**Kick-off: vacuum end effector for 200 mm wafers, with storage case**

Our wafer-robot customers need a spare end effector: the thin blade on the wrist that slides between wafers in a cassette, lifts one by its back and holds it by suction. It ships and waits in its own case. We expect 200 a year. This is a premium spare: clean, level handling matters more than price.

**Handling**
- Wafers are SEMI M1, 200 mm across, 0.725 mm thick, 53 g, at up to 80 °C.
- Everything that goes between wafers is under 2.5 mm thick, as the cassette stations require. Anything thicker stays at least 5 mm outside the wafer's edge.
- A held wafer leans at most 0.75 mm across its diameter, sag included.
- No slip at 5 m/s² with friction 0.2, with a margin of two.
- Touch only the middle 90 mm of the wafer's back, and never with metal. Resistance from wafer to wrist is 10⁵ to 10⁹ ohm.
- Worn contact points can be replaced.
- Mass is under 100 g. It is wiped with isopropanol.

**Wrist (fixed)**
- Four M4 countersunk screws (DIN 965) on 20 mm along the arm by 13 mm across, with a 5 mm dowel in the middle. Heads stay below the top face.
- The wafer's centre is 198 mm ahead of the dowel.
- The vacuum outlet has a 2 × 1 mm O-ring, on the centre line 15 mm ahead of the dowel. It draws 70 kPa below ambient, 83 at most. Leaks must not confuse the robot's pressure switch.

**Case**
- Fits a drawer space of 330 × 130 × 20 mm and weighs under 1 kg packed.
- Stores staff can see the contents without opening it.
- Nothing touches the contact points, whichever way up it lies.
- Stored at -10 to 50 °C.

We are a small precision machining shop. There is no budget for moulds or dies.

---

## What the wafer and the slot demand

Positions are measured from the wafer's centre, with x towards the wrist.

- **Grip.** The wafer weighs 0.52 N and needs 0.053 × 5 = 0.27 N sideways. Weight alone gives 0.2 × 0.52 = 0.10 N of friction, so suction has to do the work.
- **Lean.** The wafer hangs 188 mm ahead of the front screws, on something that must stay under 2.5 mm thick for the first 105 mm. This decides the blade's shape; strength under the wafer does not.
- **Air.** A passage must run from the wrist to every contact point inside that same thickness.

## Choosing the blade

| Choice | Option | Result |
|---|---|---|
| Tip | Solid disc | Filling the 52 mm opening adds 12 g at the tip, whose weight adds about 0.1 mm of lean and uses up the margin. Loses |
| | Two-tine fork | Light, but a knock bends one tine alone and moves one pad out of plane. Loses |
| | **Closed ring** | Ties the pads together and feeds air from both sides |
| Shank | 2.1 mm throughout | The wafer alone causes about 1.0 mm of lean, and a 2.2 mm screw head does not fit. Loses |
| | **Rib below, outside the cassette** | 5 mm thick where there is room |
| Air | Drilled along the neck | A 1.5 mm hole leaves 0.3 mm walls and cannot follow a ring. Loses |
| | Tube on the surface | 1.5 mm of tube on 2.1 mm of blade breaks the slot limit. Loses |
| | **Milled channel with a cover** | Stays within the thickness |
| Material | Stainless steel | 26 cm³ weighs about 205 g. Loses |
| | Alumina | Stiffer, but about 100 g, and needs firing and grinding outside our trade. Loses |
| | **Aluminium 6061-T6** | About 70 g |

The ring is 84 mm outside and 52 mm inside. The neck is 26 mm wide and the shank 39 mm. Ring and neck are 2.1 mm thick, and the pads stand 0.3 mm proud, which makes 2.4 mm. The rib is 24 mm wide and 2.9 mm high and starts at x = 108, 8 mm outside the wafer.

**Lean.** The second moment of area is about 20 mm⁴ in the neck, 30 in the plain shank and 314 over the rib. Slope under the wafer is 0.52/69,000 × (94²/2/20 + 1,414/30 + 11,840/314) = 0.0023. The blade's own weight adds about 0.001. Across 200 mm that makes about 0.66 mm. It counts the bonded cover as part of the section; if the cover carried nothing, the lean would be nearer 0.8 mm, a miss that would call for a wider neck. The 0.09 mm left under the limit must also cover any tilt of the rims against the wrist face: 0.024 mm over the pads' 54 mm uses it all.

## Three rims in one plane

Three points always touch a wafer. They lie 120° apart on a 72 mm circle, so the wafer's centre is 18 mm inside the triangle and the wafer is stable before suction starts.

Each pad is 7 mm across with a 5 mm cup. At 70 kPa, three cups hold 3 × 19.6 × 0.07 = 4.12 N. Friction is 0.2 × (4.12 + 0.52) = 0.93 N, 3.5 times the need. Cups of 3 mm would give only 1.5 times.

The pads are dissipative PEEK, so no metal meets the wafer. Conductive tape 0.1 mm thick holds each one in a 0.5 mm pocket. A pick goes in through a notch and under the pad's chamfered lower edge to lift a worn one. The rims are lapped together on the blade, because separate pads on tape would not reach one plane by themselves.

## A passage inside 2.1 mm

The channel is 2.5 mm wide, 0.8 mm high in the neck and 0.6 mm in the ring. The lower ring channel leaves 0.5 mm of metal under the pad pockets.

The cover sits in the underside on a dry metal seat 1 mm wide on each side. Outside the seat is a step 0.1 mm deep for epoxy, then a 0.25 mm edge gap for the surplus. The seat sets the height and keeps epoxy out of the channel. Outside air presses the cover onto its seat, so vacuum never peels the bond.

In the rib the cover is 3.4 mm thick and comes flush with the wrist face. The inlet is 5 mm ahead of the front screws, which squeeze the O-ring.

## Keeping the case off the pads

Ring and neck lie in a nest 2.3 mm deep, and the rib stands on the floor of a 5.2 mm well. The blade's top is therefore 0.2 mm below the lid, and the pads reach 0.1 mm above the tray. Three reliefs 0.8 mm deep in the lid clear them. With the case inverted, the blade drops 0.2 mm onto its metal and the rims keep 0.5 mm.

The tray is acetal. In aluminium its 354 cm³ would weigh about 956 g and break the limit with the lid on. The lid is clear acrylic, held by two screws at opposite corners and located by pins of 4 and 3 mm near the others. Pins square across from the screws would pass through the 4.5 mm screw holes of a lid laid on upside down, and it would rest on the pads. The 3 mm pin therefore stands 12 mm further in along the case than the screws, and the 4 mm pin 24 mm. A lid turned over or end for end has no hole above either pin. It stops on their ends, 4 mm above the tray, and even when it tips onto a corner it clears the rims by 1.6 mm.

## Pieces for a machining shop at 200 a year

| Piece | Material | Process | What it asks of the shape |
|---|---|---|---|
| Blade | Aluminium 6061-T6 | Milled from plate, anodised | Round inside corners; channel open to one side |
| Channel cover | Aluminium 6061-T6 | Laser cut over thickness, bonded, then milled and anodised with the blade | One flat bond face; edge gap for the cut's scatter |
| Pad, 3 | Dissipative PEEK | Turned, seat and rim lapped | Straight bore; shallow cup open to the front |
| Pad tape, 3 | PET film, conductive adhesive | Cut between its liners | A plain ring |
| Tray | Acetal | Milled in one set-up | Everything opens upwards |
| Lid | Acrylic | Milled, turned over for the countersinks | Reliefs below, screw sinks above |

Bought parts are two DIN 965 M4 × 14 screws, ISO 2338 pins of 4 × 16 and 3 × 16 mm, and a polyester label. The screws reach 8 mm into the tray, two diameters.

## Order of assembly

1. Bond the cover into the clean blade. Face both as one, drill the inlet, and anodise with the pad pockets and wrist face masked, so that charge can pass.
2. Tape in the pads, lap the rims together, parallel to the wrist face, while clean air blows out through them, then test for leaks and resistance.
3. Press the pins into the tray, flush with its underside.
4. Lay the blade in, pads up. Fit the lid, screws and label.

## Check against the brief

| Target | Verdict |
|---|---|
| Under 2.5 mm between wafers | Met: 2.4 mm |
| Thicker parts 5 mm outside the wafer | Met: 8 mm |
| Lean at most 0.75 mm | Not yet shown: about 0.66 mm by calculation if the bonded cover shares the load, plus any tilt of the rims; to be tested on a wrist |
| No slip, margin of two | Met by calculation: 3.5 |
| Contact within 90 mm, no metal | Met: 79 mm, PEEK |
| 10⁵ to 10⁹ ohm | To be tested |
| Replaceable contacts | Met; a new set must be lapped |
| Under 100 g | Met: about 70 g |
| Wrist pattern, reach, sunk heads | Met; heads 0.1 mm below the face |
| Tight at 83 kPa | To be tested |
| 80 °C and isopropanol | Bonds to be tested |
| Case 330 × 130 × 20 mm | Met: 292 × 117 × 18.1 mm |
| Packed mass under 1 kg | Met: about 815 g |
| Contents visible | Met |
| Pads untouched either way up | Met: 0.5 mm, and 1.6 mm under a lid laid on wrongly |
| Case at -10 to 50 °C | To be tested |
| Price | Not costed |

**Trade-offs I accept**
- The neck is easily bent. Without the cover its section modulus is about 15 mm³, so 30 N on the tip, 136 mm ahead, gives 272 MPa, about yield. The slot leaves almost no room for a thicker neck.
- All pads share one line, so one leaking rim weakens the other two. The grip keeps its margin of two down to about 36 kPa below ambient; the customer must tell us whether the robot's pressure switch trips above that.
- The blade's centre of mass is about 27 mm behind the middle of the finger recess, so the ring rises first when it is lifted out.
- Over 30 K, tray and lid grow about 0.35 mm differently between opposite corners. The pins have play for it; the countersunk screws do not, so they strain the acetal and the brittle acrylic. This stays open until the case is tested hot and cold; if the lid cracks, it needs cylinder-head screws in flat counterbores with play.
- Alcohol crazes acrylic, so the lid is washed with water only.

design.py (build123d, millimetres) builds the pieces and their assembly, and ends with product, the parts list, where each made piece names the folder of its shop programs. Its other words: bodies: what moves as one, the first standing still; joins: how the copies of a body hold; joints: a tree, each at 0 in the pose drawn; after: joints that move first; lifts_off: kept on by its weight, or free to be pulled out; stops: copies that meet at the end of a range; order: each copy with the way it comes from, and how far; show: about six seconds of the product at work; comes_out: pulls right out; part_of: the larger machine; carries: the load of its use; yearly: how many are made in a year; spec: the ratings, loads, sizes and flows of such a product.

FILE: design.py
"""Ring-tip vacuum end effector for 200 mm wafers, lying in its storage case."""
from math import cos, radians, sin, tan

from build123d import *


# Blade: origin on the ring's underside at its centre, root toward +x
RING_D = 84
OPENING_D = 52
NECK_W = 26
NECK_R = 25
SHANK_W = 39
SHOULDER_X = 94
SCALLOP_R = 8
RELIEF_X = (137, 181)
RELIEF_DEPTH = 4
ROOT_END = 218
BLADE_T = 2.1  # 2.4 over the pads, where 200 mm wafer slots take under 2.5
EDGE_BREAK = 0.2

# Rib under the shank, from 8 outside the wafers to the wrist face: a wafer tilts 0.65 across, in 0.78 or more of slot play
RIB_X, RIB_W, RIB_R = (108, 214), 24, 3
ROOT_T = 5
RIB_H = ROOT_T - BLADE_T

# Wrist face: a 5 H7 dowel hole and four DIN 965 M4 screws
MOUNT_X = 198
MOUNT_PITCH = (20, 13)
MOUNT_SINK_D = 7.8
MOUNT_RIM_H = 0.4  # takes the rim of the head, which then lies 0.1 under the face
M4_CLEAR = 4.5
DOWEL_D = 5
DOWEL_SINK_D = 5.5

# Vacuum passage in the underside. The cover lies on a dry metal seat on each side of the channel, which keeps the epoxy
# in the step beyond it; the surplus leaves by the gap. Blade and cover are faced as one after bonding.
CHANNEL_W, RING_CHANNEL_H, NECK_CHANNEL_H = 2.5, 0.6, 0.8  # clear over the cover
COVER_W, COVER_T, COVER_R = 8, 0.5, 2
GLUE_STEP_W, GLUE_GAP, BOND_LINE = 2, 0.25, 0.1
LEDGE_W = COVER_W + 2 * GLUE_GAP
PORT_D = 1.5
INLET_X = 183  # the front screws squeeze the wrist's 2 x 1 O-ring here

# Pads: their rims seal on the back of a SEMI M1 wafer, 200 x 0.725; three cups hold 4.1 N at 70 kPa
PAD_CIRCLE_R = 36
PAD_ANGLES = (60, 180, 300)
PAD_D = 7
PAD_CUP_D = 5
PAD_BORE = 1.2
PAD_EDGE = 0.25
PAD_T, PAD_CUP_DEPTH, PAD_PROUD = 0.7, 0.2, 0.3  # as lapped on the blade, all three rims in one plane
PAD_UNDERCUT = 0.2  # a pick gets under a worn pad here, through the notch
NOTCH_W, NOTCH_REACH = 2, 4.6
TAPE_D, TAPE_BORE, TAPE_T = 6.5, 2, 0.1
POCKET_D = PAD_D + 0.2
POCKET_SINK_D, POCKET_SINK_ANGLE = 8.2, 120
POCKET_SINK_H = (POCKET_SINK_D - POCKET_D) / 2 / tan(radians(POCKET_SINK_ANGLE / 2))
POCKET_DEPTH = TAPE_T + PAD_T - PAD_PROUD

# Case: x and y as on the blade
CASE_L, CASE_W = 292, 117
CASE_X = 98.5
TRAY_T, LID_T = 12, 6
NEST_PLAY = 0.4
LEAD_IN = 0.5
NEST_DEPTH = BLADE_T + 0.2  # the lid stops the blade by its metal
PAD_RELIEF_D, PAD_RELIEF_DEPTH = 10, 0.8  # in the lid: the rims stay 0.5 clear whichever way up the case lies
FINGER_X, FINGER_W, FINGER_L = 79.5, 19, 60
FINGER_DEPTH = 8  # fingertips get under the neck's edges
RECESS_R = 7
WELL_W, WELL_END, WELL_R = 53, 235.5, 12
WELL_DEPTH = NEST_DEPTH + RIB_H
FLARE_X = (122.5, 139.5)
CORNER_X, CORNER_Y = 139, 45
SCREW_D, SCREW_PITCH, SCREW_HEAD_D, SCREW_HEAD_H = 4, 0.7, 7.5, 2.2  # DIN 965 M4
SCREW_L, TAP_DEPTH = 14, 10
TAP_DRILL = SCREW_D - SCREW_PITCH
CROSS_L, CROSS_W, CROSS_DEPTH = 4.4, 1, 2.2
LID_SINK_D = SCREW_D + 2 * SCREW_HEAD_H
KEY_PIN_D, LID_PIN_D = 3, 4
PIN_L, PIN_GRIP, PIN_PLAY = 16, 0.1, 0.4  # pressed in flush with the tray's underside, free in the lid
KEY_PIN_IN, LID_PIN_IN = 12, 24  # further in than the screws: a lid turned over or end for end stops on both pin ends
LABEL_L, LABEL_W, LABEL_R, LABEL_T = 66.7, 25.4, 3, 0.1
LABEL_AT = (218, -3.5)

PADS = [(PAD_CIRCLE_R * cos(radians(a)), PAD_CIRCLE_R * sin(radians(a))) for a in PAD_ANGLES]
MOUNTS = [(MOUNT_X + i * MOUNT_PITCH[0] / 2, j * MOUNT_PITCH[1] / 2) for i in (-1, 1) for j in (-i, i)]
SCREWS = [(CASE_X + side * CORNER_X, side * CORNER_Y) for side in (-1, 1)]
KEY_PIN_AT = (CASE_X - CORNER_X + KEY_PIN_IN, CORNER_Y)
LID_PIN_AT = (CASE_X + CORNER_X - LID_PIN_IN, -CORNER_Y)
PINS = [(KEY_PIN_AT, KEY_PIN_D), (LID_PIN_AT, LID_PIN_D)]
BLADE_Z = TRAY_T - NEST_DEPTH
WRIST_Z = BLADE_Z - RIB_H
TAPE_Z = BLADE_Z + BLADE_T - POCKET_DEPTH
PAD_Z = TAPE_Z + TAPE_T
CASE_H = TRAY_T + LID_T
FROM_LEFT = (Align.MIN, Align.CENTER)


def paddle(ring_d, neck_w, blend_r, length):
    """A disc with a neck blended into it."""
    with BuildSketch() as plan:
        Circle(ring_d / 2)
        Rectangle(length, neck_w, align=FROM_LEFT)
        fillet(plan.vertices().filter_by_position(Axis.X, 0, ring_d / 2), blend_r)
    return plan.sketch


def blade_plan():
    with BuildSketch() as plan:
        add(paddle(RING_D, NECK_W, NECK_R, SHOULDER_X))
        Circle(OPENING_D / 2, mode=Mode.SUBTRACT)
        with Locations((SHOULDER_X, 0)):
            Rectangle(ROOT_END - SHOULDER_X, SHANK_W, align=FROM_LEFT)
            with GridLocations(0, NECK_W + 2 * SCALLOP_R, 1, 2):
                Circle(SCALLOP_R, mode=Mode.SUBTRACT)
        with Locations((sum(RELIEF_X) / 2, SHANK_W / 2 - RELIEF_DEPTH + SCALLOP_R)):
            SlotCenterToCenter(RELIEF_X[1] - RELIEF_X[0], 2 * SCALLOP_R, mode=Mode.SUBTRACT)
    return plan.sketch


def rib_plan():
    with BuildSketch() as plan:
        with Locations((RIB_X[0], 0)):
            RectangleRounded(RIB_X[1] - RIB_X[0], RIB_W, RIB_R, align=FROM_LEFT)
    return plan.sketch


def trunk_plan(width):
    """A band that runs from the inlet along the neck to the ring."""
    with BuildSketch() as plan:
        with Locations(((PAD_CIRCLE_R + INLET_X) / 2, 0)):
            SlotCenterToCenter(INLET_X - PAD_CIRCLE_R, width)
    return plan.sketch


def track_plan(width, blend_r=0):
    """The trunk, and a band round the ring under the pads."""
    with BuildSketch() as plan:
        Circle(PAD_CIRCLE_R + width / 2)
        add(trunk_plan(width))
        if blend_r:
            fillet(plan.vertices().filter_by_position(Axis.X, 0, RING_D / 2), blend_r)
        Circle(PAD_CIRCLE_R - width / 2, mode=Mode.SUBTRACT)
    return plan.sketch


def ledge_plan(inset=0):
    return track_plan(LEDGE_W - 2 * inset, COVER_R - GLUE_GAP + inset)


def glue_step_plan():
    with BuildSketch() as plan:
        add(ledge_plan())
        add(ledge_plan(GLUE_STEP_W), mode=Mode.SUBTRACT)
    return plan.sketch


def nest_plan():
    """Takes ring and neck, and leaves an island in the ring's opening."""
    with BuildSketch() as plan:
        add(paddle(RING_D + 2 * NEST_PLAY, NECK_W + 2 * NEST_PLAY, NECK_R - NEST_PLAY, SHOULDER_X + 2 * RECESS_R))
        Circle(OPENING_D / 2 - NEST_PLAY, mode=Mode.SUBTRACT)
    return plan.sketch


def well_plan():
    """The deeper pocket, on whose floor the shank's rib lies."""
    narrow, wide = SHANK_W / 2 + NEST_PLAY, WELL_W / 2
    side = [(SHOULDER_X, -narrow), (FLARE_X[0], -narrow), (FLARE_X[1], -wide), (WELL_END, -wide)]
    with BuildSketch() as plan:
        Polygon(*side, *[(x, -y) for x, y in reversed(side)], align=None)
        fillet(plan.vertices().filter_by(lambda v: v.X > SHOULDER_X), WELL_R)
        fillet(plan.vertices().group_by(Axis.X)[0], RECESS_R)
    return plan.sketch


def finger_plan():
    with BuildSketch() as plan:
        with Locations((FINGER_X, 0)):
            RectangleRounded(FINGER_W, FINGER_L, RECESS_R)
    return plan.sketch


def case_plan():
    with BuildSketch() as plan:
        with Locations((CASE_X, 0)):
            Rectangle(CASE_L, CASE_W)
    return plan.sketch


def make_blade():
    with BuildPart() as blade:
        extrude(blade_plan(), BLADE_T)
        chamfer(blade.edges().filter_by(Plane.XY), EDGE_BREAK)
        extrude(rib_plan(), -RIB_H)
        chamfer(blade.edges().group_by(Axis.Z)[0], EDGE_BREAK)
        for plan, height in ((ledge_plan(), 0), (glue_step_plan(), BOND_LINE),
                             (track_plan(CHANNEL_W), RING_CHANNEL_H), (trunk_plan(CHANNEL_W), NECK_CHANNEL_H)):
            with BuildSketch(Plane.XY.offset(COVER_T + height)):
                add(plan)
            extrude(amount=-ROOT_T, mode=Mode.SUBTRACT)
        with Locations((0, 0, BLADE_T)):
            with Locations(PADS):
                CounterBoreHole(PORT_D / 2, POCKET_D / 2, POCKET_DEPTH)
                Cone(POCKET_D / 2, POCKET_SINK_D / 2, POCKET_SINK_H, align=(Align.CENTER, Align.CENTER, Align.MAX), mode=Mode.SUBTRACT)
            with Locations(MOUNTS):
                Hole(MOUNT_SINK_D / 2, MOUNT_RIM_H)
                with Locations((0, 0, -MOUNT_RIM_H)):
                    CounterSinkHole(M4_CLEAR / 2, MOUNT_SINK_D / 2, counter_sink_angle=90)
            with Locations((MOUNT_X, 0)):
                CounterSinkHole(DOWEL_D / 2, DOWEL_SINK_D / 2, counter_sink_angle=90)
        with BuildSketch(Plane.XY.offset(BLADE_T)):
            with PolarLocations(PAD_CIRCLE_R - NOTCH_REACH / 2, len(PADS), PAD_ANGLES[0]):
                SlotOverall(NOTCH_REACH, NOTCH_W)
        extrude(amount=-POCKET_DEPTH, mode=Mode.SUBTRACT)
    return blade.part


def make_channel_cover():
    """Flush with ring and neck, and with the rib."""
    with BuildPart() as cover:
        extrude(track_plan(COVER_W, COVER_R), COVER_T)
        with BuildSketch():
            add(trunk_plan(COVER_W))
            add(rib_plan(), mode=Mode.INTERSECT)
        extrude(amount=-RIB_H)
        with Locations((INLET_X, 0)):
            Hole(PORT_D / 2)
    return cover.part


def make_pad():
    """Of a pale dissipative grade: the wafer's charge leaves through pad, tape and the bare pocket floor to the wrist."""
    with BuildPart() as pad:
        with BuildSketch():
            Circle(PAD_D / 2)
        extrude(amount=PAD_T)
        chamfer(pad.edges().sort_by(Axis.Z)[-1], PAD_EDGE)
        chamfer(pad.edges().sort_by(Axis.Z)[0], PAD_UNDERCUT)
        with Locations((0, 0, PAD_T)):
            CounterBoreHole(PAD_BORE / 2, PAD_CUP_D / 2, PAD_CUP_DEPTH)
    return pad.part


def make_pad_tape():
    """Conductive double-sided film that holds a pad, earths it and seals its seat."""
    with BuildPart() as tape:
        with BuildSketch():
            Circle(TAPE_D / 2)
            Circle(TAPE_BORE / 2, mode=Mode.SUBTRACT)
        extrude(amount=TAPE_T)
    return tape.part


def make_tray():
    with BuildPart() as tray:
        extrude(case_plan(), TRAY_T)
        for plan, depth in ((nest_plan(), NEST_DEPTH), (well_plan(), WELL_DEPTH), (finger_plan(), FINGER_DEPTH)):
            with BuildSketch(Plane.XY.offset(TRAY_T)):
                add(plan)
            extrude(amount=-depth, mode=Mode.SUBTRACT)
        island, top = tray.faces().group_by(Axis.Z)[-1].sort_by(SortBy.AREA)
        chamfer(island.edges() + top.inner_wires().edges(), LEAD_IN)
        with Locations((0, 0, TRAY_T)):
            with Locations(SCREWS):
                CounterBoreHole(TAP_DRILL / 2, SCREW_D / 2, TAP_DEPTH)  # M4, open below to drain
            for place, pin_d in PINS:
                with Locations(place):
                    Hole((pin_d - PIN_GRIP) / 2)
    return tray.part


def make_lid():
    with BuildPart() as lid:
        extrude(case_plan(), LID_T)
        with BuildSketch():
            with Locations(PADS):
                Circle(PAD_RELIEF_D / 2)
        extrude(amount=PAD_RELIEF_DEPTH, mode=Mode.SUBTRACT)
        with Locations((0, 0, LID_T)):
            with Locations(SCREWS):
                CounterSinkHole(M4_CLEAR / 2, LID_SINK_D / 2, counter_sink_angle=90)
        for place, pin_d in PINS:
            radius = (pin_d + PIN_PLAY) / 2
            with Locations(Plane(place, z_dir=(0, 0, -1))):
                CounterSinkHole(radius, radius + LEAD_IN, counter_sink_angle=90)
    return lid.part


def dowel(diameter):
    with BuildPart() as pin:
        with BuildSketch():
            Circle(diameter / 2)
        extrude(amount=PIN_L)
        chamfer(pin.edges().filter_by(GeomType.CIRCLE), diameter / 10)
    return pin.part


def make_lid_pin():
    return dowel(LID_PIN_D)


def make_key_pin():
    return dowel(KEY_PIN_D)


def make_lid_screw():
    shank, head = SCREW_D / 2, SCREW_HEAD_D / 2
    with BuildPart() as screw:
        with BuildSketch(Plane.XZ):
            Polygon((0, 0), (0, -SCREW_L), (shank, -SCREW_L), (shank, -SCREW_HEAD_H),
                    (head, head - shank - SCREW_HEAD_H), (head, 0), align=None)
        revolve(axis=Axis.Z)
        with BuildSketch(Plane.XZ, Plane.YZ):
            Polygon((-CROSS_L / 2, 0), (-CROSS_W, -CROSS_DEPTH), (CROSS_W, -CROSS_DEPTH), (CROSS_L / 2, 0), align=None)
        extrude(amount=CROSS_W / 2, both=True, mode=Mode.SUBTRACT)
    return screw.part


def make_label():
    with BuildPart() as label:
        with BuildSketch():
            RectangleRounded(LABEL_W, LABEL_L, LABEL_R)
        extrude(amount=LABEL_T)
    return label.part


if __name__ == "__main__":
    tape, pad, screw = make_pad_tape(), make_pad(), make_lid_screw()
    assembly = Compound(children=[
        Location((0, 0, 0)) * make_tray(),  # Tray-1
        Location((*LID_PIN_AT, 0)) * make_lid_pin(),  # Lid pin-1
        Location((*KEY_PIN_AT, 0)) * make_key_pin(),  # Key pin-1
        Location((0, 0, BLADE_Z)) * make_blade(),  # Blade-1
        Location((0, 0, BLADE_Z)) * make_channel_cover(),  # Channel cover-1
        *[Location((x, y, TAPE_Z)) * tape for x, y in PADS],  # Pad tape
        *[Location((x, y, PAD_Z)) * pad for x, y in PADS],  # Pad
        Location((0, 0, TRAY_T)) * make_lid(),  # Lid-1
        *[Location((x, y, CASE_H)) * screw for x, y in SCREWS],  # Lid screw
        Location((*LABEL_AT, CASE_H)) * make_label(),  # Label-1
    ])

UP, DOWN = [0, 0, 1], [0, 0, -1]
PAD_NAMES = ["Pad-1", "Pad-2", "Pad-3"]
TAPE_NAMES = ["Pad tape-1", "Pad tape-2", "Pad tape-3"]
LID_LIFT, BLADE_LIFT = 126, 25  # the pins guide the first 4 and the nest the first 2, then a hand
SCREW_OUT = round(360 * (LID_LIFT + SCREW_L) / SCREW_PITCH)
UNSCREWED = {"front screw": SCREW_OUT, "rear screw": SCREW_OUT}

product = {
    "name": "Ring-tip vacuum wafer end effector in its case",
    "yearly": 200,
    "part_of": "wafer-handling robot",
    "pieces": {
        "Blade": {"folder": "blade", "material": "aluminium 6061-T6", "finish": "#b8922a anodised"},
        "Channel cover": {"folder": "channel_cover", "material": "aluminium 6061-T6", "finish": "#b8922a anodised"},
        "Pad": {"folder": "pad", "material": "PEEK ESD", "finish": "#c4bcae plastic"},
        "Pad tape": {"folder": "pad_tape", "material": "PET", "finish": "clear"},  # a metallised carrier in conductive acrylic adhesive
        "Tray": {"folder": "tray", "material": "acetal (POM)", "finish": "white plastic"},
        "Lid": {"folder": "lid", "material": "acrylic", "finish": "clear"},
        "Lid pin": {"bought": f"ISO2338 {LID_PIN_D}x{PIN_L}", "material": "stainless steel 303", "finish": "stainless steel"},
        "Key pin": {"bought": f"ISO2338 {KEY_PIN_D}x{PIN_L}", "material": "stainless steel 303", "finish": "stainless steel"},
        "Lid screw": {"bought": "DIN 965 M4x14 countersunk screw, cross recess", "material": "stainless steel 304",
                      "finish": "blackened steel", "grams": 1.5,
                      "threads": [{"male": True, "d": SCREW_D, "pitch": SCREW_PITCH,
                                   "from": [0, 0, -SCREW_HEAD_H], "to": [0, 0, -SCREW_L]}]},
        "Label": {"bought": "self-adhesive polyester label 25.4 x 66.7", "material": "PET", "finish": "white plastic", "grams": 0.2},
    },
    "bodies": {
        "tray": ["Tray-1", "Lid pin-1", "Key pin-1"],
        "blade": ["Blade-1", "Channel cover-1", *TAPE_NAMES, *PAD_NAMES],
        "lid": ["Lid-1", "Label-1"],
        "front screw": ["Lid screw-1"],
        "rear screw": ["Lid screw-2"],
    },
    "joins": [
        ["Channel cover-1", "Blade-1", "glue"],
        *[[name, "Blade-1", "glue"] for name in TAPE_NAMES],
        *[[*pair, "glue"] for pair in zip(PAD_NAMES, TAPE_NAMES)],
        ["Lid pin-1", "Tray-1", "press"],
        ["Key pin-1", "Tray-1", "press"],
        ["Label-1", "Lid-1", "glue"],
    ],
    "joints": [
        *[{"name": name, "type": "screw", "on": "tray", "moves": name, "at": [x, y, CASE_H], "axis": UP,
           "pitch": SCREW_PITCH, "range": [0, UNSCREWED[name]], "comes_out": True} for name, (x, y) in zip(UNSCREWED, SCREWS)],
        {"name": "lid", "type": "slide", "on": "tray", "moves": "lid", "at": [CASE_X, 0, TRAY_T], "axis": UP,
         "range": [0, LID_LIFT], "comes_out": True, "lifts_off": True, "after": UNSCREWED},
        {"name": "blade", "type": "slide", "on": "tray", "moves": "blade", "at": [0, 0, BLADE_Z], "axis": UP,
         "range": [0, BLADE_LIFT], "comes_out": True, "lifts_off": True, "after": {**UNSCREWED, "lid": LID_LIFT}},
    ],
    "stops": [
        {"joint": "lid", "at": 0, "between": ["Lid-1", "Tray-1"]},
        {"joint": "blade", "at": 0, "between": ["Blade-1", "Tray-1"]},
    ],
    "order": [
        {"put": ["Tray-1"]},
        {"put": ["Lid pin-1", "Key pin-1"], "from": UP, "travel": 20},
        {"group": "end effector", "steps": [
            {"put": ["Blade-1"]},
            {"put": ["Channel cover-1"], "from": DOWN, "travel": 20},
            {"put": TAPE_NAMES, "from": UP, "travel": 20},
            {"put": PAD_NAMES, "from": UP, "travel": 20},
        ]},
        {"put": ["@end effector"], "from": UP, "travel": 30},
        {"put": ["Lid-1"], "from": UP, "travel": 30},
        {"put": ["Lid screw-1", "Lid screw-2"], "from": UP, "travel": 20},
        {"put": ["Label-1"], "from": UP, "travel": 20},
    ],
    "carries": [{"on": PAD_NAMES, "newtons": 0.52}],  # one wafer of 53 g; in use the wrist carries the blade, not the tray
    "show": [
        {"move": UNSCREWED, "seconds": 2},
        {"move": {"lid": LID_LIFT}, "seconds": 2},
        {"move": {"blade": BLADE_LIFT}, "seconds": 2},
    ],
    "spec": {
        "size": [CASE_L, CASE_W, CASE_H + LABEL_T],
        "grams": 815,
        "wafer": 200,
        "mates": [["Pad-1", "end effector 200", [0, 0, PAD_Z + PAD_T], UP],
                  ["Blade-1", "holes 20x13", [MOUNT_X, 0, WRIST_Z], DOWN],
                  ["Channel cover-1", "wrist O-ring land 2x1", [INLET_X, 0, WRIST_Z], DOWN]],
        "vacuum": ["Blade-1", "Channel cover-1", *TAPE_NAMES, *PAD_NAMES],
        "mbar": 180,  # the deepest vacuum; it works at 300
        "range_c": [15, 80],  # the end effector's; the case is stored at -10 to 50
        "flows": [{"of": "air", "bar": -0.7, "in": [x, y, PAD_Z + PAD_T / 2], "out": [INLET_X, 0, WRIST_Z + COVER_T / 2],
                   "bore": 1} for x, y in PADS],  # the neck's channel passes as much air as three such bores
    },
}
